We supply toys to a large toy brand, which reopens our price every year. For next season it wants a remote control toy robot with a head, two arms and two legs, for children from 5 years.

1. Volume is 100,000 a year. The cost aim is 13 dollars ex works, without handset and carton, and 3 % less each year after. We want few different tools.
2. It fits a carton insert 190 mm wide, 140 mm deep and 310 mm high, and weighs no more than 650 g with its battery.
3. It travels, turns on the spot and dances on hard indoor floors, at 0.15 m/s or more, and doesn't fall over when it starts or stops.
4. It obeys our existing 38 kHz infrared handset from in front and from behind. It also takes five commands on its body and answers a pat on the head.
5. It plays at least 6 minutes of songs and stories, and records the child's voice.
6. Head and arms can be set in many poses and stay there. A hand holds a 20 g trinket.
7. It runs on 3.7 V nominal, draws 2 W on average and plays for 1.5 hours on a charge. It charges from our 5 V lead with a micro-USB B plug (6.85 x 1.8 mm). An adult can change the battery with a tool.
8. A child carries it by the top with one hand, leans on it with 50 N while pushing it along, and pulls at any piece with 90 N. Nothing may break or come off.
9. Hair and lint from the floor must not stop it.
10. EN 71-1 and IEC 62115 apply.

The maker is a contract toy factory with moulding, tool making, metal pressing, turning, printing, sewing, board assembly and packing, and has the usual regional suppliers of castings, springs, rubber, motors, batteries and electronics.

## Design

## What a child does to it

I plan on 560 g, or 5.5 N. The cases that size pieces are:

- **Driving.** Reaching 0.18 m/s in 0.4 s takes 0.56 kg x 0.45 m/s² = 0.25 N. Rolling drag, taken as 3 % of the weight, adds about 0.16 N.
- **Leaning and pushing.** With 50 N plus the weight on two driven wheels, each carries 28 N. At a grip of 0.85 and a radius of 17 mm, a wheel sees 28 x 0.85 x 17 = 0.40 N m. This is twelve times the running torque at a wheel, so it sizes the gears.
- **Posing.** A 20 g trinket 69 mm from the shoulder needs 14 N mm. The arm, about 25 g at 35 mm, adds 9 N mm.

## Legs that roll, joints set by hand

| Choice | Taken | Rejected, and why |
|---|---|---|
| Moving | Wheels hidden in the boots | Walking: standing on one leg, 44 mm off centre, takes 5.5 N x 44 mm = 0.24 N m at the hip, seven times a wheel's running torque |
| Posing | Detents and rubber friction | Servos: seven joints at about 9 g add 63 g, seven drives and their wiring; a twisting child loads their gears |
| Reduction | Three spur stages | Worm, 64 to 1: at half efficiency it gives 22 mN m, and it locks when the robot is pushed |
| Battery | One 14500 lithium cell, 21 g | Three AAA nickel cells: about the same energy, but some 36 g and more contacts |
| Torso and head seam | Between front and back | Down the middle: the seam would cross face and keys |

The cost aim settles the first two rows: two brushed motors do all the driving, and there are no encoders. Moves are timed and ramped.

## Turning on the spot with four wheels

Driven wheels sit in the toes and free idlers in the heels, 53 mm apart, on an 88 mm track. When the robot spins, the idlers slide sideways. With half the weight on bare acetal idlers (friction 0.25), each driven tyre must push 2.75 x 0.25 x 53 / 88 = 0.41 N. Rubber idlers would ask 1.4 N, but a driven tyre grips only 1.2 N, so the robot would not spin. Only the driven wheels get tyres.

Skids at toe and heel stand 1 mm off the floor. They catch a nod after 3 to 5 degrees, and meet the floor early in a drop.

## A gear train inside a boot

An FA-130 motor gives 0.7 mN m at 6,500 rpm. The stages 8:32, 10:38 and 10:42 make 63.8 to 1, so the wheel turns at 102 rpm and the robot runs at 0.18 m/s. At 0.9 per mesh the wheel gets 33 mN m. An unloaded tyre slips at about 1.4 N x 0.85 x 17 mm = 20 mN m, so it slips before the motor stalls. If the robot is held down, the driver limits the current to 0.5 A and the controller switches off after a second.

The output gear is the widest wheel, at 4.6 mm. The 0.40 N m puts 38 N on its teeth: 38 / (4.6 x 0.5 x 0.33) = 50 MPa in bending, high but under acetal's yield of about 65 MPa. How many such pushes the teeth last isn't shown, and an endurance test must settle it before release.

The axle runs in a sintered bush on one side of the wheel, and in the gear case and its lid on the other. A closed cup and lid keep lint off the gears. The train rises at 35 degrees, which puts the motor above the gap between the wheels. The motor's length pushes the boot's inner wall out by 3 mm.

## Poses that hold

| Joint | Needs | Held by |
|---|---|---|
| Shoulder, endless | 22 N mm | Acetal leaf in a 10 degree ratchet, about 90 N mm |
| Elbow, 90 degrees | about 8 N mm | O-ring of 1.5 mm squeezed to 1.15 mm, about 90 N mm |
| Wrist, endless | about 2 N mm | Rubber peg, 4 N x 5.2 mm at friction 1 = 21 N mm |
| Neck, 30 degrees each way | only jerks | Rubber peg, 4 N x 12 mm = 48 N mm |

The shoulders have no stop. One short of the thigh would keep the arms from hanging straight down, and bear an estimated 1.5 N m, only 19 N at the tip of a straight arm, where a 90 N pull brings 90 N x 78 mm = 7 N m. So the shoulders stand 76.5 mm off centre and the legs 44 mm: the arms pass the thighs with 1 mm to spare, and an arm pulled up or down just turns on its ratchet. The hips don't move: a peg, square at both ends, keeps the wheels parallel.

## Pieces, materials and tools

At 100,000 a year, moulding suits every shell. Walls are mostly 1.5 to 2 mm.

| Pieces | Material | Process | What it asks of the shape |
|---|---|---|---|
| Shells, arms, shoulder shafts, claws, keys, caps, crown plate, hip pegs, boot panels and marks, door, speaker clamp, eye mask | ABS | Injection moulding | About 1 degree of draft; screw wells along the draw |
| Visor, eye lens | PC | Injection moulding | A curved back, along which the mould parts |
| Gears, gear cases and their lids, wheels, idlers, detent leaves | Acetal | Injection moulding | Thin webs in wheels, idlers and output gears |
| Motor pinion | PA6 | Injection moulding | Straight teeth |
| Tyre | TPE | Injection moulding | A groove that stretches off its core |
| Key mat | Silicone | Compression moulding | Five domes on carbon pills |
| Drive axle | C10C steel | Cold heading | Upset collar, knurled seats |
| Three boards | FR4 | Etched, reflowed | Two screws each |

To save tools, four identical halves make both claws. Shoulder shafts, hip pegs, ear caps and whole gear drives serve left and right. Arm shells, leg shells, boot panels and the marks on the boots' fronts are handed and need their own cavities.

Bought parts include motors, cell, speaker, microphone, receivers, connectors and 54 tapping screws in two diameters.

## Sound, orders and wires

Five chest keys share one analogue line. Copper foil under the crown feels a pat. One receiver looks ahead through the visor and one looks back. A 4 MB memory at 8 kB/s holds over 8 minutes, shared with recordings.

Two wires pass through each hip peg, whose opening also lets the motor's plug through. Six pass through a gripping sleeve in the neck. The arms have none.

## Closing and opening it

Drives, legs, arms and head are built first. The rear torso lies in a nest; speaker, main board, limbs and head are laid in, and the leads are plugged in and tested. The chest then traps the flanges of neck, shoulders and hips under six screws.

The cell has its own door and plug. The door's M2 screws have a 1.5 mm waist in 1.7 mm holes, so they stay in the door when undone.

## Check against the brief

| Need | Verdict |
|---|---|
| 100,000 a year, cost aim, few tools | Not costed, nor the 3 % less each year; served by two motors, hand-set joints and shared pieces. Quotes are needed for all pieces and for the tools of 48 moulded shapes |
| Insert 190 x 140 x 310 mm | Met as drawn: 188 x 123 x 290 mm, arms forward, which leaves 1 mm a side in the width; the tolerances across both arms are still to be added up |
| 650 g | To be tested: 560 g is an estimate |
| 0.15 m/s | To be tested: 0.18 m/s at 6,500 rpm, less as the cell runs down: in proportion, 0.147 m/s at 3.0 V. If an almost empty cell confirms that, the reduction must come down |
| Turning, not falling over | To be tested, arms forward |
| Handset, front and back | To be tested |
| Five commands, pat on the head | Commands met, by five keys; the pat is to be tested, through 1.6 mm of crown |
| 6 minutes, recording | Songs and stories met: over 8 minutes, if the controller keeps recordings to 2; recording is to be tested |
| Poses, 20 g trinket | To be tested; margin about four at the shoulder. The buyer must say whether the trinket has a loop that passes the claw's fixed 5.8 mm gap |
| 3.7 V, charging lead, battery change | Met: a 3.7 V cell, a socket mouth of 6.9 x 1.9 mm, and a door with two screws |
| 2 W average | To be tested: both motors take 1.85 W, so constant driving with music exceeds it. The controller must rest the motors about a fifth of the time, which isn't in the model yet |
| 1.5 hours | To be tested: 0.9 Ah x 3.7 V / 2 W = 1.67 h, which leaves a tenth for losses; whether that is enough, a full discharge at 2 W must show. A cell of 0.8 Ah would give 1.48 h, before losses |
| Carrying | To be tested: the head band is the handle, 20 mm above the crown. A gap of 10 mm would be tight and could trap a child's finger |
| 50 N lean, 90 N pull | Missed at the upper arm's tongue, the rest to be tested. A pull that swings an arm only turns its ratchet, at about 90 N mm; the hardest pull is sideways at the tip of a straight arm, 90 N x 78 mm = 7 N m on the shoulder. Behind the elbow the tongue is 8 x 7 mm and sees 90 N x 52 mm / 65 mm³ = 72 MPa, over ABS's yield of about 45 MPa: it must be thicker or of a stronger plastic, and so must the shaft's 9 mm square stem, which is hollow for its screw and sees about 65 MPa if it bears the 7 N m alone |
| Lint | To be tested: gears are enclosed, idlers and drive axles are not |
| EN 71-1, IEC 62115 | To be tested |

I accept these weak spots. The claws don't open. The 1 mm under the skids rules out carpet. Timed moves drift. Each shoulder shows 18 mm of bare shaft.

design.py (build123d, millimetres) builds the pieces and their assembly, and ends with product, the parts list, where each made piece names the folder of its shop programs. Its other words: bodies: what moves as one, the first standing still; joins: how the copies of a body hold; joints: a tree, each at 0 in the pose drawn; stops: copies that meet at the end of a range; couples: gears, screws, belts and cables; rolls: how it runs on the floor; cables: drawn only; order: each copy with the way it comes from, and how far; show: about six seconds of the product at work; along: threaded on before the wire is fixed; bends: pressed aside as the other moves; yearly: how many are made in a year; spec: the ratings, loads, sizes and flows of such a product; drives: what moves each axis; tools: tool points with their payload. Part 1 of 3:

FILE: design.py
"""Remote control toy robot: moulded shells, a geared motor in each boot, head and arms posed by hand.

The robot faces -y; its left is +x. Torso and head part across y, the limbs across x.
Its 38 kHz infrared handset is a product of its own and is left out.
"""
import math
from functools import cache

from build123d import *


# ---------------------------------------------------------------- moulding and screws
WALL, THIN_WALL, RIB = 2.0, 1.6, 1.2
DRAFT, RIB_DRAFT, PIN_DRAFT = 1.0, 0.6, 0.55
SEAM = 0.15  # each rim stands back from the parting, so that the seam is a clean line
LIP, LIP_HIGH = 0.9, 1.2  # tongue and rebate round a seam
PLAY = 0.15  # a side, in moulded bearings and pockets
FRONT, REAR = -1, 1
INNER, OUTER = -1, 1
# tapping screws: thread, pilot, clearance hole, boss, well for the head
BIG = dict(d=2.6, pilot=2.1, clear=2.8, boss=5.5, well=5.4)
SMALL = dict(d=2.0, pilot=1.6, clear=2.2, boss=4.2, well=4.3)
WELL_WALL, WELL_FLOOR, SOCKET_DEEP = 1.3, 1.6, 1.0
RING_CORD, RING_GAP = 1.5, 1.15  # the elbow's friction O-ring and the gap that squeezes it
BRAKE_D, BRAKE_LONG, BRAKE_SQUEEZE, BRAKE_BOSS = 3, 5, 0.5, 5.8  # rubber pegs that press on neck and wrists with 4 N
BOARD, BOARD_CORNER = 1.6, 1.5

# ---------------------------------------------------------------- skeleton
TORSO_Z, HEAD_Z = 100, 215  # origins of the torso (waist) and of the head (ear axis)
SHOULDER_X, SHOULDER_Z = 76.5, 147  # far enough out for the arms to pass the thighs
LEG_X, HIP_Z = 44, 81
UPPER_ARM, FOREARM = 42.5, 15.5  # shoulder to elbow, elbow to wrist
LEFT_LIFT, RIGHT_LIFT = 6, -4  # arms above the horizontal
ELBOW_BEND, NECK_TURN = 90, 30  # ranges

# ---------------------------------------------------------------- torso (z from the waist)
TORSO_HALF, TORSO_FRONT, TORSO_BACK = 45, 35, 38.5
TORSO_CORNER_X, TORSO_CORNER_Y, TORSO_DRAFT = 7.8, 5.5, 1.2
TORSO_BOTTOM, TORSO_TOP = -2.6, 66.7
# height and set-back of each crease: three waist ribs, the chest, the shoulder ledge
TORSO_CREASES = [(-3.2, 5), (1.2, 2.2), (3.1, 2.2), (3.9, 3.1), (4.2, 3.1), (5.4, 1.5), (7.8, 1.5), (8.7, 2.5), (9.3, 2.5), (10.7, 0.8),
                 (13.5, 0.8), (14.4, 1.8), (15, 1.8), (17, 0), (62, 0), (63.6, 1.5), (68, 1.9)]
TORSO_ROOM = [(-4, 5.6), (1.6, 3.2), (15.2, 1.8), (18.5, 0), (61, 0), (62.8, 1.6), (68, 1.9)]
PLINTH_HALF, PLINTH_FRONT, PLINTH_BACK, PLINTH_TOP, PLINTH_SLOPE = 31, 26, 27.5, 71.4, 30
CHEST_HALF, CHEST_LOW, CHEST_TOP, CHEST_CORNER_X, CHEST_CORNER_Z, CHEST_Y = 32.5, 22.6, 62, 8.7, 11, -36.5
HIP_HALF, HIP_BOTTOM, HIP_BACK = 27.2, -35.3, 22
HIP_FRONT = [(-18, -36), (-20, -19.5), (-26, -6), (-27, 1)]
HIP_RIBS, HIP_RIB_HALF = (-10.8, -15.2), 22.7
WAIST_DIMPLE = (26.6, 6.6)
PACK_Y, PACK_HALF, PACK_LOW, PACK_STEP, PACK_UPPER_HALF, PACK_TOP = 40.5, 36.5, 0.6, 24.5, 21.5, 61.4  # raised back panel

# ---------------------------------------------------------------- head (z from the ear axis)
FACE_R, FACE_Y, BROW_Y, CHIN_Y, CHEEK_Y = 92, -41, -34.5, -38, -27.5
SKULL_BACK, CHIN_BACK, BEZEL_BACK, CHEEK_BACK = 32, 33.5, 36, 22
SKULL_HALF, SKULL_TOP, SKULL_RIDGE, SKULL_BOTTOM = 37.2, 33.2, 36.2, -32.5
BEZEL_HALF, BEZEL_TOP, BEZEL_RIDGE, BEZEL_BOTTOM = 39, 29.2, 32.6, -24.6
CHIN_HALF, CHIN_GROOVE_Z = 36.4, -26.2
CHEEK_HALF, CHEEK_TOP, CHEEK_BOTTOM = 41, 28.6, -18.5
CREST_FOOT, CREST_HALF, CREST_TOP, CREST_RIDGE, CREST_FRONT, CREST_BACK = 28.5, 24.8, 37.2, 40.6, 26.5, 30
VISOR_HALF, VISOR_HIGH, VISOR_CORNER, VISOR_RECESS = 35, 19.3, 2, 1
COLLAR_R, COLLAR_LOW, NECK_R, NECK_SHOULDER_R, NECK_FLANGE_R = 28, -38.6, 9, 12.5, 12  # the neck under the collar
CROWN_HALF, CROWN_FRONT, CROWN_BACK, CROWN_TOP, CROWN_TILT = 19, 14.5, 22.5, 41.6, 4
PINHOLE_Z, PINHOLE_D = -26.7, 1.3
EYE_X, EYE_Z, EYE, EYE_BAR, EYE_GAP = 17.2, 0.8, 21.4, 4.1, 2.5
EYE_DOTS = [(16.2, 4, 4.2), (19, -1.7, 3.4)]  # x, z, diameter

# ---------------------------------------------------------------- head band and ears
ARCH_Z, ARCH_R, ARCH_INNER_R, ARCH_DEEP = -7.6, 78, 69.2, 7.5  # 20 mm above the crown, for a child's fingers
ARCH_END, ARCH_INNER_END = 34.3, 29.2
LINK_DEEP, POST_DEEP = 5, 8
LINK = [(29, 64.5), (42.52, 58.62, 12), (43.2, 34), (36, 34), (35.56, 52.62, 5), (27, 57)]
LINK_DIMPLES = [(35.3, 56.8), (38.2, 54.6), (39.7, 51)]
POST_INNER, POST_OUTER, POST_APEX = 36, 47.3, (41.8, 38.5)
POST_NOTCHES, POST_NOTCH_HIGH, POST_NOTCH_WIDE = (17, 27.5), 5.2, 2.6
EAR_R, EAR_OUTER = 18, 47.9
EAR_CAP = [(14.2, 0), (13, 4.3), (8.4, 4.7), (7, 7.7)]  # radius and height of the two steps
BAND_CAP_HALF, BAND_CAP_DEEP, BAND_CAP_TOP = 9.4, 4.5, 74.8

# ---------------------------------------------------------------- arms (x outward from the seam, the arm along -y)
SHAFT_R, BARREL_R, BARREL_INNER, BARREL_OUTER, BARREL_END, BARREL_END_R = 10, 14.6, -12.8, 12.5, 15.8, 8.5
BARREL_STEP = 0.7  # a disc stands on the barrel's cone
PAD_HALF, PAD_HIGH, PAD_END = 8, 7.5, -21
TONGUE_HALF, TONGUE_HIGH, TONGUE_R = 3.5, 6, 7.5
CROOK, CROOK_TOP, CROOK_BOTTOM = (11.4, 15.8), -4, -12  # behind the elbow the tongue dips under the raised forearm's top wall
FORE_HALF, FORE_BACK, FORE_EDGE, FORE_NOSE, FORE_HEEL, FORE_GROOVE_Y = 14.4, 11.5, 7.5, 4, 7, -7.2
ELBOW_CAP_R, ELBOW_CAP_HIGH, ELBOW_RING_R = 6.5, 3, 5.3
WRIST_R, WRIST_CONE, BALL_R, BALL_Y = 10.5, 4, 4.9, -5
CLAW_Y, CLAW_R, CLAW_SPREAD, CLAW_BAR, CLAW_HALF, CLAW_GAP = -11.4, 9.1, 4.6, 4.7, 4.3, 2.9

# ---------------------------------------------------------------- legs (x outward from the seam, z from the floor)
BOOT_HALF, BOOT_FRONT, BOOT_BACK, SOLE_Z, BOOT_TOP, BOOT_EDGE = 21, -46, 44, 2.3, 60.5, 3.2
SKID_YS, SKID_Z, SKID_HALF = (-42, 40.2), 1, 14
BEAD_R, BEAD_PROUD = 6.5, 0.8
THIGH_HALF, THIGH_FOOT, THIGH_HEAD, THIGH_TOP, THIGH_EDGE = 15.8, 27.8, 13.5, 96, 7.5
PANEL = (-41, 39, 8, 57)  # side panels: front, back, bottom, top
WHITE_PANEL_TOP = 53.5
PANEL_THICK, BULGE, PANEL_CORNER, RELIEF = 2.8, 3, 6, 1.6
HIP_PEG_R = 8.5
MARK_ZS, MARK_THICK = (44.6, 30.1, 15.6), 1.4
MARK_HALF, MARK_STEP, MARK_TIP, MARK_HIGH = 15.9, 6, 3.2, 3.9

# ---------------------------------------------------------------- inside the torso
TORSO_SCREWS = [((s * x, z), meet) for x, z, meet in ((28, 57.5, -18), (32.5, 28.6, -18), (10, -26.5, -6)) for s in (1, -1)]
SHOULDER_RIB_X, SHOULDER_RIB_LOW, HIP_RIB_X = 38.4, 33.6, 21
KEYS_Z, KEY_Y, KEY_TRAVEL, KEY_PLAY, KEY_BRIM, KEY_BRIM_THICK = 40.3, -38, 1.3, 0.2, 0.7, 0.9
KEY_CONTACT, KEY_POST_D = 0.5, 1.8  # a key closes its contact, and goes on until its two posts land on the board
PILL_D, PILL_THICK = 2.5, 0.5  # carbon contacts under the domes
LONG_KEY = [(6.6, 6.2, 1.4), (13.6, 12.7, 0.9), (-13.6, 12.7, 0.9), (-6.6, 6.2, 1.4)]
SIDE_KEY = [(7.1, -2.9, 2), (15.1, -11, 0.9), (15.1, 11, 0.9), (7.1, 2.9, 2)]
CENTRE_KEY = [(-4.8, -3.8, 1.2), (4.8, -3.8, 1.2), (4.8, 3.8, 1.2), (-4.8, 3.8, 1.2)]
LONG_POSTS, SIDE_POSTS, CENTRE_POSTS = [(5, 6.5), (-5, 12.4)], [(11.3, 6.7), (11.3, -6.7)], [(4.1, 3.1), (-4.1, -3.1)]
KEY_DOMES = [(0, 9.5), (0, -9.5), (11.3, 0), (-11.3, 0), (0, 0)]
MAT_HALF, MAT_HIGH, MAT_THICK, DOME_R, DOME_HIGH, DOME_PRELOAD = 17.8, 15.3, 1, 3.6, 3, 0.25
KEY_BOARD, KEY_BOARD_SCREW, KEY_BOARD_PADS = (-24, 24, -20, 15.5), 20.8, (0, -17.6)
MAIN_BOARD, MAIN_BOARD_Y, MAIN_BOARD_Z, MAIN_BOARD_SCREW = (-27, 27, -20, 20), 15, 21, (22.5, -4)
# JST plugs, top entry: pitch, the socket's length beyond its end pins, its width and height, and the height with the plug in
SERIES = {"XH": (2.5, 2.45, 5.75, 7, 9.8), "PH": (2, 1.95, 4.5, 6, 8), "ZH": (1.5, 1.5, 3.5, 4.5, 5.6)}
# The main board's sockets: series, place, and the net on each pin from -x on. Only the two motors' plugs are alike.
SOCKETS = {
    "cell": ("XH", (11, -15.5), ["CELL", "GND"]),
    "switch": ("ZH", (-11, -15.5), ["ON", None, "GND"]),
    "charge": ("ZH", (0, -15.5), ["VBUS", None, None, "GND"]),
    "left motor": ("PH", (22, -15.5), ["LEFT_A", "LEFT_B"]),
    "right motor": ("PH", (-22, -15.5), ["RIGHT_A", "RIGHT_B"]),
    "speaker": ("ZH", (0, 15.5), ["VOICE_A", "VOICE_B"]),
    "head": ("PH", (-15, 15.5), ["VCC", "EYES", "TOUCH", "MIC", "IR", "GND"]),
    "keys": ("PH", (15, 15.5), ["+3V3", "KEYS", "GND"]),
}
CELL_D, CELL_LONG, BAY_Z, BAY_HALF, BAY_FLOOR = 14.5, 52, 12.5, 26.3, 24  # 14500 cell with its protection board
DOOR_HALF, DOOR_HIGH, DOOR_SCREW, DOOR_CUP_D, DOOR_CUP_DEEP = 34.4, 9.4, 30.9, 6.4, 1.8
# the door's M2 screws are wound once through holes narrower than their thread, and then hang in them by their waists (IEC 62115)
DOOR_FLOOR, DOOR_HOLE_D, WAIST_D, WAIST_LONG, INSERT_D, INSERT_LONG = 1.4, 1.7, 1.5, 5, 3, 3
# a pocket under the cell holds its plug, so that it is changed through the door
LEAD_POCKET, LEAD_FLOOR, LEAD_MOUTH, LEAD_WINDOW = [(-19, 2), (-7.3, 2), (-7.3, 3.7), (7.3, 3.7), (7.3, 2), (13, 2)], 17.6, 12, (12.4, 19.5, 8.3, 16.7)
SPEAKER_D, SPEAKER_Y, SPEAKER_Z, SPEAKER_DEEP, MAGNET_D, CLAMP_SCREW = 36, 35.5, 43, 5.5, 20, 22.5
FOAM_THICK, FOAM_GAP = 1.5, 1  # pads behind the speaker's magnet and under the cell, free and squeezed
PORT_Y, PORT_SCREW, PORT_PLATE, SWITCH_Z, USB_Z, SWITCH_TRAVEL = 16, 7.5, 0.5, -9, -17, 3  # SS-12F15 switch, micro-USB B socket
NECK_FLANGE, NECK_PLAY, NECK_LUG_HALF, NECK_LUG_END, NECK_LUG_CORNER = 3.4, 0.3, 4.5, 15.5, 1
NOTCHES, NOTCH_R, NOTCH_DEEP, RATCHET_R, RATCHET = 36, 1, 0.45, 13, (-36.6, -33.5)
STEM, STEM_END, STEM_SLEEVE_END = 9, 3, -4
LEAF_SPAN, LEAF_THICK, LEAF_WIDE, LEAF_Y, LEAF_NOSE_R, LEAF_PRELOAD = 25, 1.5, 3, 14.2, 0.9, 0.5
HIP_FLANGE, HIP_FLANGE_X, HIP_STEM, HIP_STEM_CORNER, HIP_STEM_END = 22, (-21.65, -19.1), 13, 2, -6
HIP_SCREW_Z, HIP_WAY, HIP_WAY_TOP, HIP_WIRE_Z = 3.4, 9.6, 0.7, -3  # under the screw's boss a motor's plug passes through the peg

# ---------------------------------------------------------------- inside the head
HEAD_SCREWS, HEAD_MEET = [(s * 27, z) for z in (24.8, -24) for s in (1, -1)], -14
VISOR_BACK_R, MASK_THICK, LENS_THICK, MASK_HALF, MASK_HIGH, MASK_RIM_Y = 88.6, 1.5, 1.2, 35.4, 20.6, -18
MASK_SCREWS, EYE_BOARD, EYE_BOARD_SCREW, EYE_BOARD_PADS = [(-13, 24.2), (13, -24.2)], (-34.5, 34.5, -11, 11), 31.6, (0, -8)
MIC_PADS, TOUCH_PAD, RECEIVER_PADS = (-17, -8), (12, 8), (0, 7.5)
# TSOP38238 receivers, from the middle of the lens: one looks ahead through the mask, one back through the head
RECEIVER_BODY, RECEIVER_THICK, RECEIVER_LENS_R, RECEIVER_PITCH, RECEIVER_BEND = (-2.5, 2.5, -4.4, 2.5), 2.8, 2, 2.54, -6
RECEIVER_Z, RECEIVER_POCKET = 6, (-3.1, 3.1, -6.7, 2.7)
MIC_D, MIC_LONG, MIC_Z, MIC_SQUEEZE = 6, 2.7, -26, 0.3
SLEEVE_BORE, SLEEVE_LONG, SLEEVE_SQUEEZE = 2.4, 6, 0.15  # the bore is that of the six wires' bundle
CROWN_BRIM = (33.7, 35.15)
TAB_HALF, TAB_HEAD, TAB_DEEP, BAND_SCREW = 9, 12, 3, (21, 62.9)
BAND_WALL, EAR_WALL, BAND_CAP_BRIM, EAR_BRIM_R = 1.5, 2.4, (66.7, 67.9), 15.8

# ---------------------------------------------------------------- inside the arms
ARM_SCREW_Y, PIVOT_D, PIVOT_HUB_D, CAP_SEAT_D, WRIST_PEG_R, WRIST_HEAD_R, WRIST_HEAD = -17.2, 6, 9.4, 6, 3, 5.2, 3.1
CLAW_PIN_D, PRESS = 1.8, 0.05

# ---------------------------------------------------------------- inside the legs
LEG_SCREWS, LEG_MEET, PANEL_SCREWS, PANEL_SEAT = [(-33, 48.5), (31, 48.5), (8, 16), (0, 66)], 5, [(-22, 47), (30, 35)], 17
WHEEL_Y, WHEEL_R, RIM_R, WHEEL_HALF, IDLER_Y, IDLER_R = -25, 17, 14.5, 4, 28, 13
TYRE_STRETCH, RIDGE_HIGH, RIDGE_HALF = 0.35, 0.8, 1
BUSH_D, BUSH_LONG = 5, 3  # sintered bush to ISO 2795
PIN_D, GEAR_PIN, AXLE_D, COLLAR_D, AXLE, IDLER_PIN, BORE_PLAY = 2, 12, 3, 4, (-10, 18.4), 20, 0.15
HUB_HALF, HUB_D, IDLER_BOSS_D = 4.7, 6.2, 6.6
MODULE, SHIFT, BACKLASH = 0.5, 0.45, 0.08
STAGES = [(8, 32), (10, 38), (10, 42)]  # pinion and wheel teeth, from the motor down: 63.8 to 1
FIRST_WHEEL, SECOND_WHEEL, OUTPUT_WHEEL = (8.7, 11.2), (13.5, 15.9), (8.5, 13.1)
TRAIN_SLOPE = 35
PLATE_X, CASE_X, CASE_FLOOR_X, CASE_WALL, CASE_END = 6.5, 8, 16.4, 1.2, (29.5, 10.3)
CASE_R, CASE_SCREW, DRIVE_SCREW = 12.4, (21, 12.8), (38, 15.5)
# FA-130 motor: can, diameter and height of the front and the rear boss, and the shaft's ends from the front face
MOTOR_D, MOTOR_FLATS, MOTOR_CAN, MOTOR_NOSE, MOTOR_BOSS, MOTOR_SHAFT = 20, 15, 25, (6.15, 1.7), (10, 2.3), (-28.6, 9.4)
MOTOR_FLOAT, SHAFT_POCKET = 0.2, 0.6
MOTOR_RPM, MOTOR_NM, MOTOR_AMPS, MOTOR_STALL_NM, MOTOR_STALL_AMPS, MESH_EFFICIENCY = 6500, 0.0007, 0.25, 0.003, 0.9, 0.9
SHUNT_VOLTS, SHUNT_OHMS = 0.15, 0.3  # the driver chops a motor's current at 0.5 A
MARK_LUG, MARK_HEAD, MARK_LUG_HIGH, MARK_WEB, MARK_WEB_HIGH, MARK_HOOK = 2.5, 4.5, 1.2, 14.8, 2.2, 1.6


# ================================================================ sketches and features
UNIT = {"x": Vector(1, 0, 0), "y": Vector(0, 1, 0), "z": Vector(0, 0, 1)}
sin = lambda degrees: math.sin(math.radians(degrees))
cos = lambda degrees: math.cos(math.radians(degrees))
tan = lambda degrees: math.tan(math.radians(degrees))


def plane(axis, at):
    """The sketch plane across an axis; its coordinates are (y, z), (x, z) or (x, y)."""
    return {"x": Plane.YZ.offset(at), "y": Plane.XZ.offset(-at), "z": Plane.XY.offset(at)}[axis]


def inset(corners, by):
    """Corners (u, v) or (u, v, radius), anticlockwise, with every side moved inward."""
    if sum(a[0] * b[1] - b[0] * a[1] for a, b in zip(corners, corners[1:] + corners[:1])) < 0:
        corners = corners[::-1]
    moved = []
    for before, here, after in zip(corners[-1:] + corners[:-1], corners, corners[1:] + corners[:1]):
        p = Vector(*here[:2])
        a, b = (p - Vector(*before[:2])).normalized(), (Vector(*after[:2]) - p).normalized()
        p += Vector(-a.Y - b.Y, a.X + b.X) * (by / (1 + a.dot(b)))
        radius = here[2] - math.copysign(1, a.cross(b).Z) * by if len(here) > 2 and here[2] else 0
        moved.append((p.X, p.Y, radius if radius > 0.2 else 0))
    return moved


def outline(corners, by=0):
    """A sketch through corners, rounded where they have a radius."""
    corners, turns = inset(list(corners), by), []
    for before, here, after in zip(corners[-1:] + corners[:-1], corners, corners[1:] + corners[:1]):
        p, r = Vector(*here[:2]), here[2]
        a, b = (Vector(*before[:2]) - p).normalized(), (Vector(*after[:2]) - p).normalized()
        half = a.get_angle(b) / 2
        turns.append((p + a * (r / tan(half)), p + (a + b).normalized() * (r / sin(half) - r), p + b * (r / tan(half))) if r else (p,))
    edges = []
    for turn, following in zip(turns, turns[1:] + turns[:1]):
        if len(turn) == 3:
            edges.append(Edge.make_three_point_arc(*turn))
        if (turn[-1] - following[0]).length > 1e-6:
            edges.append(Edge.make_line(turn[-1], following[0]))
    return Face(Wire(edges))


def both_sides(half):
    """Corners of the half at +u, with their mirror images."""
    return list(half) + [(-c[0], *c[1:]) for c in half[::-1] if c[0]]


def rect(u0, u1, v0, v1, r=0):
    return outline([(u0, v0, r), (u1, v0, r), (u1, v1, r), (u0, v1, r)])


def square(size, r):
    return rect(-size / 2, size / 2, -size / 2, size / 2, r)


def disc(r, u=0, v=0):
    return Face(Wire.make_circle(r, Plane((u, v, 0))))


def prism(sketch, axis, start, end, lean=0, edge=0):
    """A sketch extruded from start to end, narrowing by the draft angle, its far edge rounded."""
    way = UNIT[axis] * math.copysign(1, end - start)
    with BuildPart() as body:
        extrude(plane(axis, start) * sketch, amount=abs(end - start), dir=way)
        if lean:
            draft([f for f in body.faces() if abs(f.normal_at().dot(way)) < 0.5], Plane(UNIT[axis] * start, z_dir=way), lean)
        if edge:
            fillet(body.faces().sort_by(Axis((0, 0, 0), way))[-1].edges(), edge)
    return body.solid()


def block(x0, x1, y0, y1, z0, z1):
    return Solid.make_box(abs(x1 - x0), abs(y1 - y0), abs(z1 - z0), Plane((min(x0, x1), min(y0, y1), min(z0, z1))))


def half_space(axis, at, side):
    return prism(rect(-200, 200, -200, 200), axis, at, side * 200)


def turned(section, axis, at=(0, 0), arc=360):
    """A section of (radius, place along the axis) revolved about that axis through the point at."""
    across = {"x": UNIT["y"], "y": UNIT["x"], "z": UNIT["x"]}[axis]
    origin = plane(axis, 0).from_local_coords(at)
    with BuildPart() as body:
        revolve(Plane(origin, x_dir=across, z_dir=across.cross(UNIT[axis])) * outline(section), Axis(origin, UNIT[axis]), arc)
    return body.solid()


def peg(axis, at, start, end, d, lean=0):
    """A round boss or hole, d across at start, narrowing by the draft angle."""
    return turned([(0, start), (d / 2, start), (d / 2 - abs(end - start) * tan(lean), end), (0, end)], axis, at)


def faceted(levels):
    """A solid with flat facets through outlines of as many corners, given as (z, corners)."""
    rings = [[Vector(c[0], c[1], z) for c in corners] for z, corners in levels]
    facets = [rings[0], rings[-1]] + [[a[k - 1], a[k], b[k], b[k - 1]] for a, b in zip(rings, rings[1:]) for k in range(len(a))]
    return Solid(Shell([Face(Wire.make_polygon(f)) for f in facets])).fix()


def ball(r, centre):
    return Solid.make_sphere(r, Plane(centre))


def one(shape):
    """The single solid of a shape."""
    (solid,) = shape.solids()
    return solid


def pair(*shapes):
    """The shapes and their mirror images at -x."""
    return [*shapes, *(s.mirror(Plane.YZ) for s in shapes)]


def oval(u0, r0, u1, r1):
    """Two circles on the u axis and the tangents between them."""
    s = (r0 - r1) / (u1 - u0)
    c = math.sqrt(1 - s * s)
    a, b = (u0 + r0 * s, r0 * c), (u1 + r1 * s, r1 * c)
    under = lambda p: (p[0], -p[1])
    return Face(Wire([Edge.make_three_point_arc(a, (u0 - r0, 0), under(a)), Edge.make_line(under(a), under(b)),
                      Edge.make_three_point_arc(under(b), (u1 + r1, 0), b), Edge.make_line(b, a)]))


def rib(sketch, axis, tip, side):
    """A rib that grows from its tip to the wall on that side; the room trims it."""
    return prism(sketch, axis, tip, side * 42, -RIB_DRAFT)


def boss(axis, at, tip, side, d):
    return peg(axis, at, tip, side * 42, d, -RIB_DRAFT)


def pilot(axis, at, mouth, floor, screw):
    """The hole that a tapping screw cuts its thread in, with a lead-in."""
    r, way = screw["pilot"] / 2, math.copysign(1, floor - mouth)
    return turned([(0, mouth - way), (r + 0.25, mouth - way), (r + 0.25, mouth), (r, mouth + way * 0.3), (r - abs(floor - mouth) * tan(PIN_DRAFT), floor), (0, floor)], axis, at)


def well_tube(axis, at, meet, side, screw=BIG):
    """The tube round a screw's well; it reaches over the parting and takes the other half's boss in a socket."""
    return boss(axis, at, meet - side * SOCKET_DEEP, side, screw["well"] + 2 * WELL_WALL)


def well(axis, at, meet, side, screw=BIG):
    return peg(axis, at, meet + side * WELL_FLOOR, side * 44, screw["well"], -RIB_DRAFT)


def screw_way(axis, at, meet, side, screw=BIG):
    """The socket for the boss and the clearance hole under a well."""
    r, mouth = screw["boss"] / 2 + 0.1, meet - side * (SOCKET_DEEP + 0.1)
    return turned([(0, mouth), (r + 0.2, mouth), (r, mouth + side * 0.4), (r, meet),
                   (screw["clear"] / 2, meet), (screw["clear"] / 2, meet + side * 2.5), (0, meet + side * 2.5)], axis, at)


def brake_bore(axis, at, rim, wall):
    """The bore for a rubber peg that presses on a rim: it grips the peg's foot, leaves the rest room to swell, and is cored on to the wall."""
    side = math.copysign(1, wall)
    r, floor = BRAKE_D / 2, rim + side * (BRAKE_LONG - BRAKE_SQUEEZE)
    return turned([(0, rim), (r + 0.25, rim), (r + 0.12, floor - side * 2.1), (r - 0.05, floor - side * 1.5), (r - 0.05, floor), (0.8, floor), (0.7, wall), (0, wall)], axis, at)


def lip(body, axis, side, tongue, within=None):
    """The tongue that stands on a half's rim, or the rebate that takes it."""
    rim = lambda wall: body(side, wall).faces().sort_by(Axis((0, 0, 0), UNIT[axis] * side))[0]
    band = rim(WALL - LIP).cut(rim(WALL)) if tongue else rim(WALL - LIP - 0.1).cut(rim(WALL + 0.2))
    start = band.faces()[0].center().dot(UNIT[axis])
    if within:
        band = band & (plane(axis, start) * within)
    end = -side * LIP_HIGH if tongue else side * (LIP_HIGH + 0.1)
    return [Solid.extrude(face, UNIT[axis] * (end - start)) for face in band.faces()]


# ================================================================ skins: each with wall=0 is the outside, else the room inside
def torso_plan(half, front, back, corner_x, corner_y, lean):
    """A ten-sided plan, widest at the parting."""
    wide = half + (front - corner_y) * tan(lean)
    return both_sides([(half - corner_x, -front), (half, corner_y - front), (wide, 0), (wide - (back - corner_y) * tan(lean), back - corner_y), (half - corner_x, back)])


def between(low, high, lean):
    """The space between a floor that rises and a roof that falls away from the parting."""
    fall = 60 * tan(lean)
    return prism(outline(both_sides([(0, low), (60, low + fall), (60, high - fall), (0, high)])), "x", -60, 60)


CHEST = both_sides([(CHEST_HALF - CHEST_CORNER_X, CHEST_LOW), (CHEST_HALF, CHEST_LOW + CHEST_CORNER_Z), (CHEST_HALF, CHEST_TOP)])
PACK = both_sides([(PACK_HALF, PACK_LOW, 4), (PACK_HALF, PACK_STEP, 4), (PACK_UPPER_HALF, PACK_STEP), (PACK_UPPER_HALF, PACK_TOP, 8)])


@cache
def torso_body(side, wall=0):
    plan = torso_plan(TORSO_HALF, TORSO_FRONT, TORSO_BACK, TORSO_CORNER_X, TORSO_CORNER_Y, TORSO_DRAFT)
    plinth = torso_plan(PLINTH_HALF, PLINTH_FRONT, PLINTH_BACK, 1, 1, 1.5)
    trunk = faceted([(z, inset(plan, back + wall)) for z, back in (TORSO_ROOM if wall else TORSO_CREASES)])
    hip_side = outline([*HIP_FRONT, (HIP_BACK, HIP_FRONT[-1][1]), (HIP_BACK, HIP_FRONT[0][1])])
    hip_side = Pos(-side * wall, 0) * hip_side
    hips = prism(outline(both_sides([(HIP_HALF, HIP_BOTTOM, 1.5), (HIP_HALF, 4)]), wall), "y", 0, side * 30, DRAFT) & prism(hip_side, "x", -40, 40)
    with BuildPart() as body:
        add(trunk & between(TORSO_BOTTOM + wall, TORSO_TOP - wall, DRAFT))
        add(faceted([(z, inset(plinth, (z - PLINTH_TOP) * tan(PLINTH_SLOPE) + wall / cos(PLINTH_SLOPE))) for z in (TORSO_TOP - 3.2, PLINTH_TOP + 1)])
            & between(0, PLINTH_TOP - wall, RIB_DRAFT))
        add(hips)
        if side == FRONT:
            add(prism(outline(CHEST, wall * 0.7), "y", CHEST_Y + wall, 0.4 - TORSO_FRONT + wall, -25) & half_space("z", CHEST_TOP - 0.1 - wall, -1))
        else:
            add(prism(outline(PACK, wall), "y", PACK_Y - wall, 30, -DRAFT))
        add(half_space("y", side * SEAM, side), mode=Mode.INTERSECT)
    return body.solid()


def gable(half, top, ridge):
    """The right half of a roof line that rises to a point in the middle."""
    return [(half, top, 2.1), (half * 0.4, top + (ridge - top) * 0.22, 60), (0, ridge)]


def head_mass(corners, side, nose, wall):
    """A front outline drawn out to the curved face, or to the back of the head."""
    with BuildPart() as mass:
        add(prism(outline(corners, wall), "y", 0, side * 45, DRAFT))
        add(prism(disc(FACE_R - wall, 0, nose - side * FACE_R), "z", -60, 60), mode=Mode.INTERSECT)
        if not wall:
            fillet(max(mass.faces(), key=lambda f: f.area * f.normal_at().Y * side).edges(), 0.8)
    return mass.solid()


NECK_FOOT = TORSO_Z + PLINTH_TOP - HEAD_Z  # where the head rests on the torso
NECK_FLANGE_Z = NECK_FOOT - WALL - NECK_PLAY


@cache
def head_body(side, wall=0):
    skull = both_sides([(CHIN_HALF - 1.6, SKULL_BOTTOM + 0.3), (CHIN_HALF - 0.4, SKULL_BOTTOM + 3), (SKULL_HALF, -12), *gable(SKULL_HALF, SKULL_TOP, SKULL_RIDGE)])
    bezel = both_sides([(BEZEL_HALF - 1.2, BEZEL_BOTTOM, 2.1), (BEZEL_HALF, BEZEL_BOTTOM + 4), *gable(BEZEL_HALF, BEZEL_TOP, BEZEL_RIDGE)])
    chin = both_sides([(CHIN_HALF - 1.4, SKULL_BOTTOM), (CHIN_HALF, SKULL_BOTTOM + 3), (CHIN_HALF, -18)])
    cheeks = both_sides([(CHEEK_HALF, CHEEK_BOTTOM, 2.1), (CHEEK_HALF, CHEEK_TOP, 2.1)])
    crest = both_sides([(CREST_FOOT + 3, SKULL_TOP - 5.9), *gable(CREST_HALF, CREST_TOP, CREST_RIDGE)])
    brow_y, face_y, chin_y, cheek_y, nose = (BROW_Y, FACE_Y, CHIN_Y, CHEEK_Y, CREST_FRONT) if side == FRONT else (SKULL_BACK, BEZEL_BACK, CHIN_BACK, CHEEK_BACK, CREST_BACK)
    cone = tan(3)  # the neck's ledges slope, to leave the mould
    if wall:
        collar = [(0, NECK_FLANGE_Z - NECK_FLANGE - 2), (NECK_R - wall, NECK_FLANGE_Z - NECK_FLANGE - 2), (NECK_R - wall, NECK_FOOT + 2), (NECK_SHOULDER_R - 1, NECK_FOOT + 4),
                  (COLLAR_R - 1 - wall, COLLAR_LOW + wall), (COLLAR_R - wall, SKULL_BOTTOM + 4), (0, SKULL_BOTTOM + 4)]
    else:
        collar = [(0, NECK_FLANGE_Z - NECK_FLANGE - 0.6), (NECK_FLANGE_R, NECK_FLANGE_Z - NECK_FLANGE),
                  (NECK_FLANGE_R, NECK_FLANGE_Z - 1.5 * cone), (NECK_R, NECK_FLANGE_Z + 1.5 * cone),
                  (NECK_R, NECK_FOOT), (NECK_SHOULDER_R, NECK_FOOT + 3.5 * cone), (NECK_SHOULDER_R + 0.5, NECK_FOOT + 2.2), (COLLAR_R - 1, COLLAR_LOW, 1.5),
                  (COLLAR_R, SKULL_BOTTOM + 1.5), (0, SKULL_BOTTOM + 1.5)]
    with BuildPart() as body:
        add([head_mass(corners, side, y, wall) for corners, y in ((skull, brow_y), (bezel, face_y), (chin, chin_y))])
        add(prism(outline(cheeks, wall), "y", 0, cheek_y - side * wall, DRAFT, 0 if wall else 0.8))
        slope = [(0, 20), (FACE_R - wall + 8, 20), (FACE_R - wall - 10, 50), (0, 50)]
        add(prism(outline(crest, wall), "y", 0, side * 40, DRAFT) & turned(slope, "z", (0, side * (nose - FACE_R))))
        add(turned(collar, "z"))
        add(half_space("y", side * SEAM, side), mode=Mode.INTERSECT)
    return body.solid()


def arch(r, inner_r, end, inner_end):
    """The curved middle of the head band."""
    top, low = ARCH_Z + math.sqrt(r * r - end * end), ARCH_Z + math.sqrt(inner_r**2 - inner_end**2)
    return Face(Wire([Edge.make_three_point_arc((end, top), (0, ARCH_Z + r), (-end, top)), Edge.make_line((-end, top), (-inner_end, low)),
                      Edge.make_three_point_arc((-inner_end, low), (0, ARCH_Z + inner_r), (inner_end, low)), Edge.make_line((inner_end, low), (end, top))]))


EAR_INNER = CHEEK_HALF + 0.1
POST = [(POST_INNER, SKULL_TOP + 0.3), (SKULL_HALF + 0.3, SKULL_TOP + 0.3), (SKULL_HALF + 0.3, BEZEL_TOP + 0.3), (EAR_INNER + 0.1, BEZEL_TOP + 0.3), (EAR_INNER + 0.1, 14),
        (POST_OUTER, 14), (POST_OUTER, 35.7), POST_APEX, (POST_INNER, 34.7)]


def ear_drum(side, wall=0):
    """Half of the round housing at the ear; its faces lean from the parting."""
    faces = prism(rect(EAR_INNER + EAR_WALL * bool(wall), EAR_OUTER - wall, -30, 30), "y", 0, side * 30, RIB_DRAFT)
    with BuildPart() as drum:
        add(faces & prism(disc(EAR_R - wall), "x", 30, 60))
        if not wall:
            fillet(max(drum.edges().filter_by(GeomType.LINE, reverse=True), key=lambda e: e.center().X), 0.8)
    return drum.solid()


@cache
def band_body(side):
    arm = [prism(outline(LINK), "y", 0, side * LINK_DEEP, DRAFT, 0.8), prism(outline(POST), "y", 0, side * POST_DEEP, DRAFT), ear_drum(side)]
    with BuildPart() as body:
        add(prism(arch(ARCH_R, ARCH_INNER_R, ARCH_END, ARCH_INNER_END), "y", 0, side * ARCH_DEEP, DRAFT, 1))
        add(arm + [s.mirror(Plane.YZ) for s in arm])
    return body.solid()


TONGUE = [(y - UPPER_ARM, *rest) for y, *rest in (
    (0, -TONGUE_HIGH), (5, CROOK_BOTTOM, 2), (CROOK[1] + 3, CROOK_BOTTOM, 4), (CROOK[1] + 11, -4), (CROOK[1] + 11, TONGUE_HIGH), (CROOK[1] + 1.6, TONGUE_HIGH, 1.5),
    (CROOK[1] + 0.4, CROOK_TOP, 1), (CROOK[0] - 0.4, CROOK_TOP, 1), (4, TONGUE_HIGH - 1), (0, TONGUE_HIGH - 1))]


@cache
def upper_arm_body(side, wall=0):
    if side == OUTER:
        end = [(BARREL_END_R - wall * 0.3, BARREL_END - wall)] if wall else [
            (BARREL_END_R + 1, BARREL_END - BARREL_STEP), (BARREL_END_R, BARREL_END - BARREL_STEP), (BARREL_END_R - 0.1, BARREL_END)]
        barrel = [(0, 0), (BARREL_R - wall, 0), (BARREL_R - wall - BARREL_OUTER * tan(DRAFT), BARREL_OUTER - wall * 0.6, 0 if wall else 0.8), *end, (0, BARREL_END - wall)]
    else:
        barrel = [(0, 0), (BARREL_R - wall, 0), (BARREL_R - wall + BARREL_INNER * tan(DRAFT), BARREL_INNER + wall, 0 if wall else 0.8), (0, BARREL_INNER + wall)]
    with BuildPart() as body:
        add(turned(barrel, "x"))
        add(prism(rect(PAD_END + wall, -5, wall - PAD_HIGH, PAD_HIGH - wall, 3.5 - wall), "x", 0, side * (PAD_HALF - wall), DRAFT, 0 if wall else 1.2))
        if not wall:
            add([prism(outline(TONGUE), "x", 0, side * TONGUE_HALF, DRAFT), peg("x", (-UPPER_ARM, 0), 0, side * TONGUE_HALF, 2 * TONGUE_R, DRAFT)])
    return body.solid()


@cache
def forearm_body(side, wall=0):
    """About the elbow's axis."""
    with BuildPart() as body:
        add(prism(rect(wall - FOREARM, FORE_BACK - wall, wall - FORE_HALF, FORE_HALF - wall), "x", side * SEAM, side * (FORE_HALF - wall), DRAFT))
        fillet(body.edges().group_by(Axis.X)[-1 if side == OUTER else 0].filter_by(Axis.Y), FORE_EDGE - wall)
        for end, radius in ((0, FORE_NOSE), (-1, FORE_HEEL)):
            fillet([e for e in body.faces().sort_by(Axis.Y)[end].edges() if abs(e.center().X) > 1], radius - wall)
    return body.solid()


@cache
def claw_body():
    """The half at +x, about the middle of the wrist's face."""
    ring = lambda r: rect(CLAW_Y - r, CLAW_Y + r, -CLAW_SPREAD - r, CLAW_SPREAD + r, r)
    jaws = prism(ring(CLAW_R).cut(ring(CLAW_R - CLAW_BAR), rect(CLAW_Y - 20, CLAW_Y, -CLAW_GAP, CLAW_GAP)).face(), "x", 0, CLAW_HALF, DRAFT, 1.15)
    with BuildPart() as body:
        add(turned([(0, 0), (WRIST_PEG_R, 0), (WRIST_R, -0.4), (WRIST_R, -1.4), (4, -WRIST_CONE), (0, -WRIST_CONE)], "y"))
        add([ball(BALL_R, (0, BALL_Y, 0)), jaws])
        add(half_space("x", 0, 1), mode=Mode.INTERSECT)
    return body.solid()


BOOT = [(BOOT_FRONT, SOLE_Z, 3.8), (BOOT_BACK, SOLE_Z, 3.8), (BOOT_BACK, BOOT_TOP, 7), (BOOT_FRONT, BOOT_TOP, 8)]
THIGH = [(-THIGH_FOOT, BOOT_TOP - 8), (THIGH_FOOT, BOOT_TOP - 8), (THIGH_HEAD, THIGH_TOP, 9), (-THIGH_HEAD, THIGH_TOP, 9)]
BEAD = (BOOT_FRONT - BEAD_PROUD + BEAD_R, BOOT_TOP + BEAD_PROUD - BEAD_R)


def panel_outline(by=0, top=PANEL[3]):
    return rect(PANEL[0] + by, PANEL[1] - by, PANEL[2] + by, top - by, PANEL_CORNER - by)


@cache
def leg_body(side, wall=0):
    start = side * SEAM
    with BuildPart() as thigh:
        add(prism(outline(THIGH, wall), "x", start, side * (THIGH_HALF - wall), DRAFT))
        fillet([e for e in thigh.edges().group_by(Axis.X)[-1 if side == OUTER else 0] if e.center().Z > BOOT_TOP], THIGH_EDGE - wall)
    with BuildPart() as body:
        add(prism(outline(BOOT, wall), "x", start, side * (BOOT_HALF - wall), DRAFT, BOOT_EDGE - wall))
        add(thigh.part)
        if not wall:
            add(prism(disc(BEAD_R, *BEAD), "x", start, side * (BOOT_HALF - 0.6), DRAFT, 2.4))
        if side == INNER:
            add(prism(panel_outline(wall), "x", wall + 0.5 - BOOT_HALF, wall - BOOT_HALF - BULGE, DRAFT, 0 if wall else 1.5))
    return body.solid()


# ================================================================ torso
SHOULDER, HIP = SHOULDER_Z - TORSO_Z, HIP_Z - TORSO_Z
KEY_BRIM_Y = CHEST_Y + WALL
MAT_Y = KEY_BRIM_Y + KEY_BRIM_THICK + DOME_HIGH + MAT_THICK  # the key board's face
DOOR_Y = PACK_Y - THIN_WALL
CLAMP_Y = SPEAKER_Y - SPEAKER_DEEP - FOAM_GAP
LEAF_Z = SHOULDER - RATCHET_R * sin(LEFT_LIFT - 180 / NOTCHES)
NECK_LUG_Z = NECK_FLANGE_Z - NECK_FLANGE / 2
NECK_BRAKE = (0, HEAD_Z - TORSO_Z + NECK_LUG_Z)
DOOR_SEAT_Y = DOOR_Y - DOOR_CUP_DEEP + DOOR_FLOOR
INSERT_Y = DOOR_SEAT_Y - WAIST_LONG - INSERT_LONG  # the inserts are set from inside, so that the screws draw them against a shoulder
turn_over = lambda corners: [(-c[0], -c[1], *c[2:]) for c in corners]
LEAD_OUTLINE = [(x, BAY_Z + z) for x, z in LEAD_POCKET] + [(x, BAY_Z - z) for x, z in LEAD_POCKET[::-1]]
KEY_OUTLINES = [LONG_KEY, turn_over(LONG_KEY), SIDE_KEY, turn_over(SIDE_KEY), CENTRE_KEY]


def torso_ribs(side):
    """Inner bearings of the shoulders, and the square pockets of the hip pegs."""
    flange = HIP_FLANGE / 2 + PLAY
    pocket = [(HIP_RIB_X, HIP - flange - RIB), (30, HIP - flange - RIB), (30, HIP - flange), (HIP_RIB_X + RIB, HIP - flange),
              (HIP_RIB_X + RIB, HIP + flange), (30, HIP + flange), (30, HIP + flange + RIB), (HIP_RIB_X, HIP + flange + RIB)]
    return pair(rib(rect(SHOULDER_RIB_X, SHOULDER_RIB_X + RIB, SHOULDER_RIB_LOW, 70), "y", 0, side), rib(outline(pocket), "y", 0, side))


def torso_bores():
    """Where neck, shoulder shafts and hip pegs pass the seam."""
    return [peg("z", (0, 0), PLINTH_TOP - 4, PLINTH_TOP + 1, 2 * (NECK_R + PLAY)),
            *pair(peg("x", (0, SHOULDER), SHOULDER_RIB_X - 0.4, 48, 2 * (SHAFT_R + PLAY)), peg("x", (0, HIP), HIP_RIB_X - 1, 29, 2 * (HIP_PEG_R + PLAY)))]


def hip_rib(z):
    (y0, z0), (y1, z1) = HIP_FRONT[1:3]
    y, r = y0 + (y1 - y0) * (z - z0) / (z1 - z0) + 0.55, 1.3
    return turned([(0, -HIP_RIB_HALF - r), (r, -HIP_RIB_HALF - r, r - 0.2), (r, HIP_RIB_HALF + r, r - 0.2), (0, HIP_RIB_HALF + r)], "x", (y, z))


@cache
def torso_recesses(side):
    """All that is sunk or pierced from the outside."""
    if side == FRONT:
        rib_y = TORSO_CREASES[5][1] - TORSO_FRONT
        return [*(prism(Pos(0, KEYS_Z) * outline(key, -KEY_PLAY), "y", KEY_BRIM_Y + 0.1, KEY_Y) for key in KEY_OUTLINES),
                *pair(turned([(0.4, rib_y - 0.1), (1.2, rib_y - 0.1), (0.9, rib_y + 0.3), (0.7, rib_y + 0.3)], "y", WAIST_DIMPLE))]
    bay = CELL_D / 2 + 0.2
    grille = [(z, math.sqrt((SPEAKER_D / 2 - 3.5) ** 2 - z * z)) for z in range(-12, 13, 4)]
    return [*(well("y", at, meet, REAR) for at, meet in TORSO_SCREWS),
            prism(rect(-BAY_HALF, BAY_HALF, BAY_Z - bay, BAY_Z + bay, 1), "y", BAY_FLOOR, PACK_Y, -RIB_DRAFT),
            prism(rect(-DOOR_HALF - PLAY, DOOR_HALF + PLAY, BAY_Z - DOOR_HIGH - PLAY, BAY_Z + DOOR_HIGH + PLAY, 2.5), "y", DOOR_Y, PACK_Y + 1),
            *pair(peg("y", (DOOR_SCREW, BAY_Z), DOOR_Y - DOOR_CUP_DEEP, PACK_Y, DOOR_CUP_D + 2 * PLAY),
                  peg("y", (DOOR_SCREW, BAY_Z), DOOR_Y, INSERT_Y + INSERT_LONG, SMALL["clear"] + 0.2, PIN_DRAFT)),
            prism(rect(*LEAD_WINDOW, 1), "y", BAY_FLOOR + 0.1, BAY_FLOOR - THIN_WALL - 0.1), prism(outline(LEAD_OUTLINE), "y", LEAD_FLOOR, BAY_FLOOR + 0.1, -DRAFT),
            *(prism(rect(-half, half, SPEAKER_Z + z - 0.8, SPEAKER_Z + z + 0.8, 0.8), "y", PACK_Y - WALL - 0.1, PACK_Y + 1) for z, half in grille),
            prism(rect(-1.8 - SWITCH_TRAVEL / 2, 1.8 + SWITCH_TRAVEL / 2, SWITCH_Z - 1.8, SWITCH_Z + 1.8, 0.4), "y", HIP_BACK - WALL - 0.1, HIP_BACK + 1),
            prism(rect(-4.1, 4.1, USB_Z - 1.7, USB_Z + 1.7, 0.6), "y", HIP_BACK - WALL - 0.1, HIP_BACK + 1)]


def make_torso_front():
    frame = lambda by: rect(-MAT_HALF + by, MAT_HALF - by, KEYS_Z - MAT_HIGH + by, KEYS_Z + MAT_HIGH - by, 2.5 - by)
    key_frame = rib(frame(0).cut(frame(RIB)).face(), "y", MAT_Y - MAT_THICK, FRONT)
    board_screws = [(s * KEY_BOARD_SCREW, KEYS_Z) for s in (1, -1)]
    inside = [*torso_ribs(FRONT), key_frame, *(boss("y", at, meet, FRONT, BIG["boss"]) for at, meet in TORSO_SCREWS),
              *(boss("y", at, MAT_Y, FRONT, SMALL["boss"]) for at in board_screws),
              rib(Pos(*NECK_BRAKE) * rect(-BRAKE_BOSS / 2, BRAKE_BOSS / 2, -BRAKE_BOSS / 2, 9, 2.6), "y", -NECK_FLANGE_R - 0.5, FRONT),
              *(rib(rect(s * (MAT_HALF - 0.5), s * KEY_BOARD_SCREW, KEYS_Z - 1.5, KEYS_Z + 1.5), "y", MAT_Y - MAT_THICK - 0.3, FRONT) for s in (1, -1))]
    with BuildPart() as piece:
        add(torso_body(FRONT))
        add([hip_rib(z) for z in HIP_RIBS])
        add(torso_body(FRONT, WALL).cut(*inside), mode=Mode.SUBTRACT)
        add(lip(torso_body, "y", FRONT, False), mode=Mode.SUBTRACT)
        add(torso_bores() + torso_recesses(FRONT), mode=Mode.SUBTRACT)
        add([pilot("y", at, meet, -17 if at[1] < 0 else WALL - TORSO_FRONT, BIG) for at, meet in TORSO_SCREWS], mode=Mode.SUBTRACT)
        add([pilot("y", at, MAT_Y, KEY_BRIM_Y - 0.3, SMALL) for at in board_screws], mode=Mode.SUBTRACT)
        add(brake_bore("y", NECK_BRAKE, -NECK_FLANGE_R, WALL - PLINTH_FRONT - 1.5), mode=Mode.SUBTRACT)
    return piece.part

def make_torso_rear():
    tubes = [well_tube("y", at, meet, REAR) for at, meet in TORSO_SCREWS]
    bay, r = CELL_D / 2 + 0.2 + THIN_WALL, SPEAKER_D / 2
    neck_stop = (NECK_LUG_HALF - NECK_LUG_CORNER) * cos(NECK_TURN) + (NECK_LUG_END - NECK_LUG_CORNER) * sin(NECK_TURN) + NECK_LUG_CORNER + 0.05
    stop_foot = HEAD_Z - TORSO_Z + NECK_FLANGE_Z - NECK_FLANGE - 1
    board_screw = (MAIN_BOARD_SCREW[0], MAIN_BOARD_Z + MAIN_BOARD_SCREW[1])
    bosses = [(board_screw, MAIN_BOARD_Y, BAY_FLOOR - 1.4), ((CLAMP_SCREW, SPEAKER_Z), CLAMP_Y, TORSO_BACK - WALL + 0.3),
              ((PORT_SCREW, SWITCH_Z), PORT_Y, HIP_BACK - 0.9), ((PORT_SCREW, USB_Z), PORT_Y, HIP_BACK - 0.9)]
    seat = rib(disc(r, 0, SPEAKER_Z).cut(disc(r - THIN_WALL, 0, SPEAKER_Z)).face(), "y", SPEAKER_Y, REAR)
    guides = [rib(Pos(0, SPEAKER_Z) * Rot(0, 0, a) * rect(r + PLAY, r + 2.2, -0.6, 0.6), "y", SPEAKER_Y - 2.5, REAR) for a in (45, 135, 225, 315)]
    guides += [rib(Pos(0, SPEAKER_Z) * Rot(0, 0, a) * rect(r - 0.5, r + 1, -0.5, 0.5), "y", SPEAKER_Y + 0.3, REAR) for a in (45, 135, 225, 315)]
    inside = [*torso_ribs(REAR), *tubes, seat, *guides,
              rib(rect(-BAY_HALF - THIN_WALL, BAY_HALF + THIN_WALL, BAY_Z - bay, BAY_Z + bay, 2.6), "y", BAY_FLOOR - THIN_WALL, REAR),
              prism((outline(LEAD_OUTLINE, -RIB) & rect(-30, LEAD_MOUTH, 0, 30)).face(), "y", LEAD_FLOOR - RIB, BAY_FLOOR - 1, -DRAFT),
              rib(rect(-PACK_HALF, PACK_HALF, 0, PACK_STEP - 0.6), "y", DOOR_Y - THIN_WALL, REAR),
              *pair(rib(rect(BAY_HALF, DOOR_SCREW + INSERT_D, BAY_Z - INSERT_D, BAY_Z + INSERT_D, 2.6), "y", INSERT_Y, REAR),
                    boss("y", (DOOR_SCREW, BAY_Z), DOOR_Y - DOOR_CUP_DEEP - 1.4, REAR, DOOR_CUP_D + 2.8),
                    *(peg("y", at, tip, floor + 0.6, SMALL["boss"], -RIB_DRAFT) for at, tip, floor in bosses),
                    rib(rect(neck_stop, neck_stop + WALL, stop_foot, 72), "y", 7.5, REAR),
                    rib(rect(neck_stop + 1, PLINTH_HALF + 3, stop_foot + 0.2, stop_foot + 0.2 + RIB), "y", 7.7, REAR),  # braces the neck's stop
                    *(rib(rect(SHOULDER_RIB_X + 0.5, 46, z - RIB / 2, z + RIB / 2), "y", LEAF_Y + LEAF_THICK, REAR) for z in (LEAF_Z - LEAF_SPAN / 2, LEAF_Z + LEAF_SPAN / 2)))]
    with BuildPart() as piece:
        add(torso_body(REAR))
        add(torso_body(REAR, WALL).cut(*inside), mode=Mode.SUBTRACT)
        add(lip(torso_body, "y", REAR, True) + [t & half_space("y", 1, FRONT) for t in tubes])
        add(torso_bores() + torso_recesses(REAR), mode=Mode.SUBTRACT)
        add([screw_way("y", at, meet, REAR) for at, meet in TORSO_SCREWS], mode=Mode.SUBTRACT)
        add(pair(*(pilot("y", at, tip, floor, SMALL) for at, tip, floor in bosses)), mode=Mode.SUBTRACT)
        add(pair(peg("y", (DOOR_SCREW, BAY_Z), INSERT_Y - 1, INSERT_Y + INSERT_LONG, INSERT_D)), mode=Mode.SUBTRACT)
    return piece.part


def key(corners, dome, posts):
    """A hollow key with a brim behind the chest and a bar that presses its dome; the brim's face is y = 0."""
    top, across = KEY_Y - KEY_BRIM_Y, abs(dome[0]) > 0
    bar = rect(dome[0] - 9, dome[0] + 9, -0.7, 0.7) if across else rect(-0.7, 0.7, dome[1] - 9, dome[1] + 9)
    with BuildPart() as piece:
        add(prism(outline(corners), "y", 0, top, DRAFT, 0.5))
        extrude(plane("y", 0) * outline(corners, -KEY_BRIM), amount=KEY_BRIM_THICK, dir=UNIT["y"])
        add(prism(outline(corners, 1.3), "y", KEY_BRIM_THICK, top + 1.5, DRAFT).cut(prism(bar, "y", KEY_BRIM_THICK, top, -DRAFT)), mode=Mode.SUBTRACT)
        add([peg("y", at, KEY_BRIM_THICK, MAT_Y - KEY_BRIM_Y - KEY_TRAVEL, KEY_POST_D, DRAFT) for at in posts])
    return piece.part


def make_long_key():
    return key(LONG_KEY, KEY_DOMES[0], LONG_POSTS)


def make_side_key():
    return key(SIDE_KEY, KEY_DOMES[2], SIDE_POSTS)


def make_centre_key():
    return key(CENTRE_KEY, KEY_DOMES[4], CENTRE_POSTS)


PILL_Y = -KEY_CONTACT - DOME_PRELOAD - PILL_THICK  # where a pill is bonded to the free dome


def dome_room(at):
    return turned([(0, PILL_Y), (PILL_D / 2, PILL_Y), (1.3, -2.4), (1.9, -2.4), (DOME_R - 0.7, -MAT_THICK + 0.2), (DOME_R - 0.6, 0), (0, 0)], "y", at)


def make_key_mat():
    """Five collapsing domes, each the spring of a key, moulded onto their carbon pills."""
    top = -MAT_THICK - DOME_HIGH - DOME_PRELOAD
    with BuildPart() as piece:
        extrude(plane("y", 0) * rect(-MAT_HALF, MAT_HALF, -MAT_HIGH, MAT_HIGH, 2.5), amount=MAT_THICK)
        extrude(plane("y", 0) * rect(-KEY_BOARD_SCREW - 3.6, KEY_BOARD_SCREW + 3.6, -3.8, 3.8, 3), amount=MAT_THICK)  # ears that hang on the board's bosses
        add(pair(peg("y", (KEY_BOARD_SCREW, 0), -2, 1, SMALL["boss"] + 0.1)), mode=Mode.SUBTRACT)
        add([turned([(0, -0.5), (DOME_R, -0.5), (DOME_R, -MAT_THICK), (2.1, -3.1), (1.9, top), (0, top)], "y", at) for at in KEY_DOMES])
        add([dome_room(at) for at in KEY_DOMES], mode=Mode.SUBTRACT)
        posts = LONG_POSTS + SIDE_POSTS
        add([peg("y", at, -MAT_THICK, 0, KEY_POST_D + 0.6) for at in posts + turn_over(posts) + CENTRE_POSTS], mode=Mode.SUBTRACT)
    return piece.part


def door_recesses():
    return pair(peg("y", (DOOR_SCREW, 0), DOOR_FLOOR - DOOR_CUP_DEEP, THIN_WALL + 1, SMALL["well"]))


def make_battery_door():
    with BuildPart() as piece:
        add(prism(rect(-DOOR_HALF, DOOR_HALF, -DOOR_HIGH, DOOR_HIGH, 2.4), "y", 0, THIN_WALL, DRAFT, 0.4))
        add(pair(peg("y", (DOOR_SCREW, 0), 0.5, -DOOR_CUP_DEEP, DOOR_CUP_D, DRAFT)))
        add(door_recesses() + pair(peg("y", (DOOR_SCREW, 0), -3, 3, DOOR_HOLE_D)), mode=Mode.SUBTRACT)
    return piece.part


def make_speaker_clamp():
    """A strap across the magnet, stiffened along both edges."""
    half = CLAMP_SCREW + 3.5
    with BuildPart() as piece:
        add(prism(rect(-half, half, -4, 4, 3), "y", 0, -THIN_WALL, DRAFT))
        add([prism(rect(-17, 17, z - 0.55, z + 0.55), "y", -1, -THIN_WALL - 1.4, DRAFT) for z in (-3, 3)])
        add(pair(peg("y", (CLAMP_SCREW, 0), 1, -4, SMALL["clear"])), mode=Mode.SUBTRACT)
    return piece.part


def make_detent_leaf():
    """A beam on two ribs whose nose clicks into the shoulder's ratchet and holds 90 N mm; drawn unbent, y from the shoulder's axis."""
    end, back = LEAF_SPAN / 2 + RIB / 2 + 0.2, LEAF_Y + LEAF_THICK
    tip = RATCHET_R - NOTCH_DEEP - LEAF_PRELOAD
    half = [(tip, LEAF_NOSE_R - 0.1, LEAF_NOSE_R - 0.15), (LEAF_Y, LEAF_NOSE_R - 0.1, 0.3), (LEAF_Y, end + 1.4, 1), (back + 2.5, end + 1.4), (back + 2.5, end), (back, end)]
    with BuildPart() as piece:
        extrude(plane("x", -LEAF_WIDE / 2) * outline(half + [(c[0], -c[1], *c[2:]) for c in half[::-1]]), amount=LEAF_WIDE, dir=UNIT["x"])
    return piece.part


def board(edges, holes):
    with BuildPart() as piece:
        extrude(rect(*edges, BOARD_CORNER), amount=BOARD)
        with Locations(*[(x, y, BOARD) for x, y in holes]):
            Hole(SMALL["clear"] / 2)
    return piece.part


MAIN_BOARD_HOLES = [(s * MAIN_BOARD_SCREW[0], MAIN_BOARD_SCREW[1]) for s in (1, -1)]
KEY_BOARD_HOLES = [(s * KEY_BOARD_SCREW, 0) for s in (1, -1)]
EYE_BOARD_HOLES = [(s * EYE_BOARD_SCREW, 0) for s in (1, -1)]


def make_main_board():
    return board(MAIN_BOARD, MAIN_BOARD_HOLES)


def make_key_board():
    return board(KEY_BOARD, KEY_BOARD_HOLES)


def make_eye_board():
    return board(EYE_BOARD, EYE_BOARD_HOLES)


# ================================================================ head
FACE_CENTRE = FACE_Y + FACE_R
MASK_BACK_R = VISOR_BACK_R - MASK_THICK
CROWN = both_sides([(0, -CROWN_FRONT), (CROWN_HALF - 0.6, -CROWN_FRONT, 3), (CROWN_HALF, 0), (CROWN_HALF - 0.3, 13, 17), (7.5, CROWN_BACK, 17)])[1:]


FRONT_RECEIVER_Y, REAR_RECEIVER_Y = FACE_CENTRE - VISOR_BACK_R + RECEIVER_LENS_R + 0.2, BEZEL_BACK - RECEIVER_LENS_R - 0.2  # the faces of their bodies
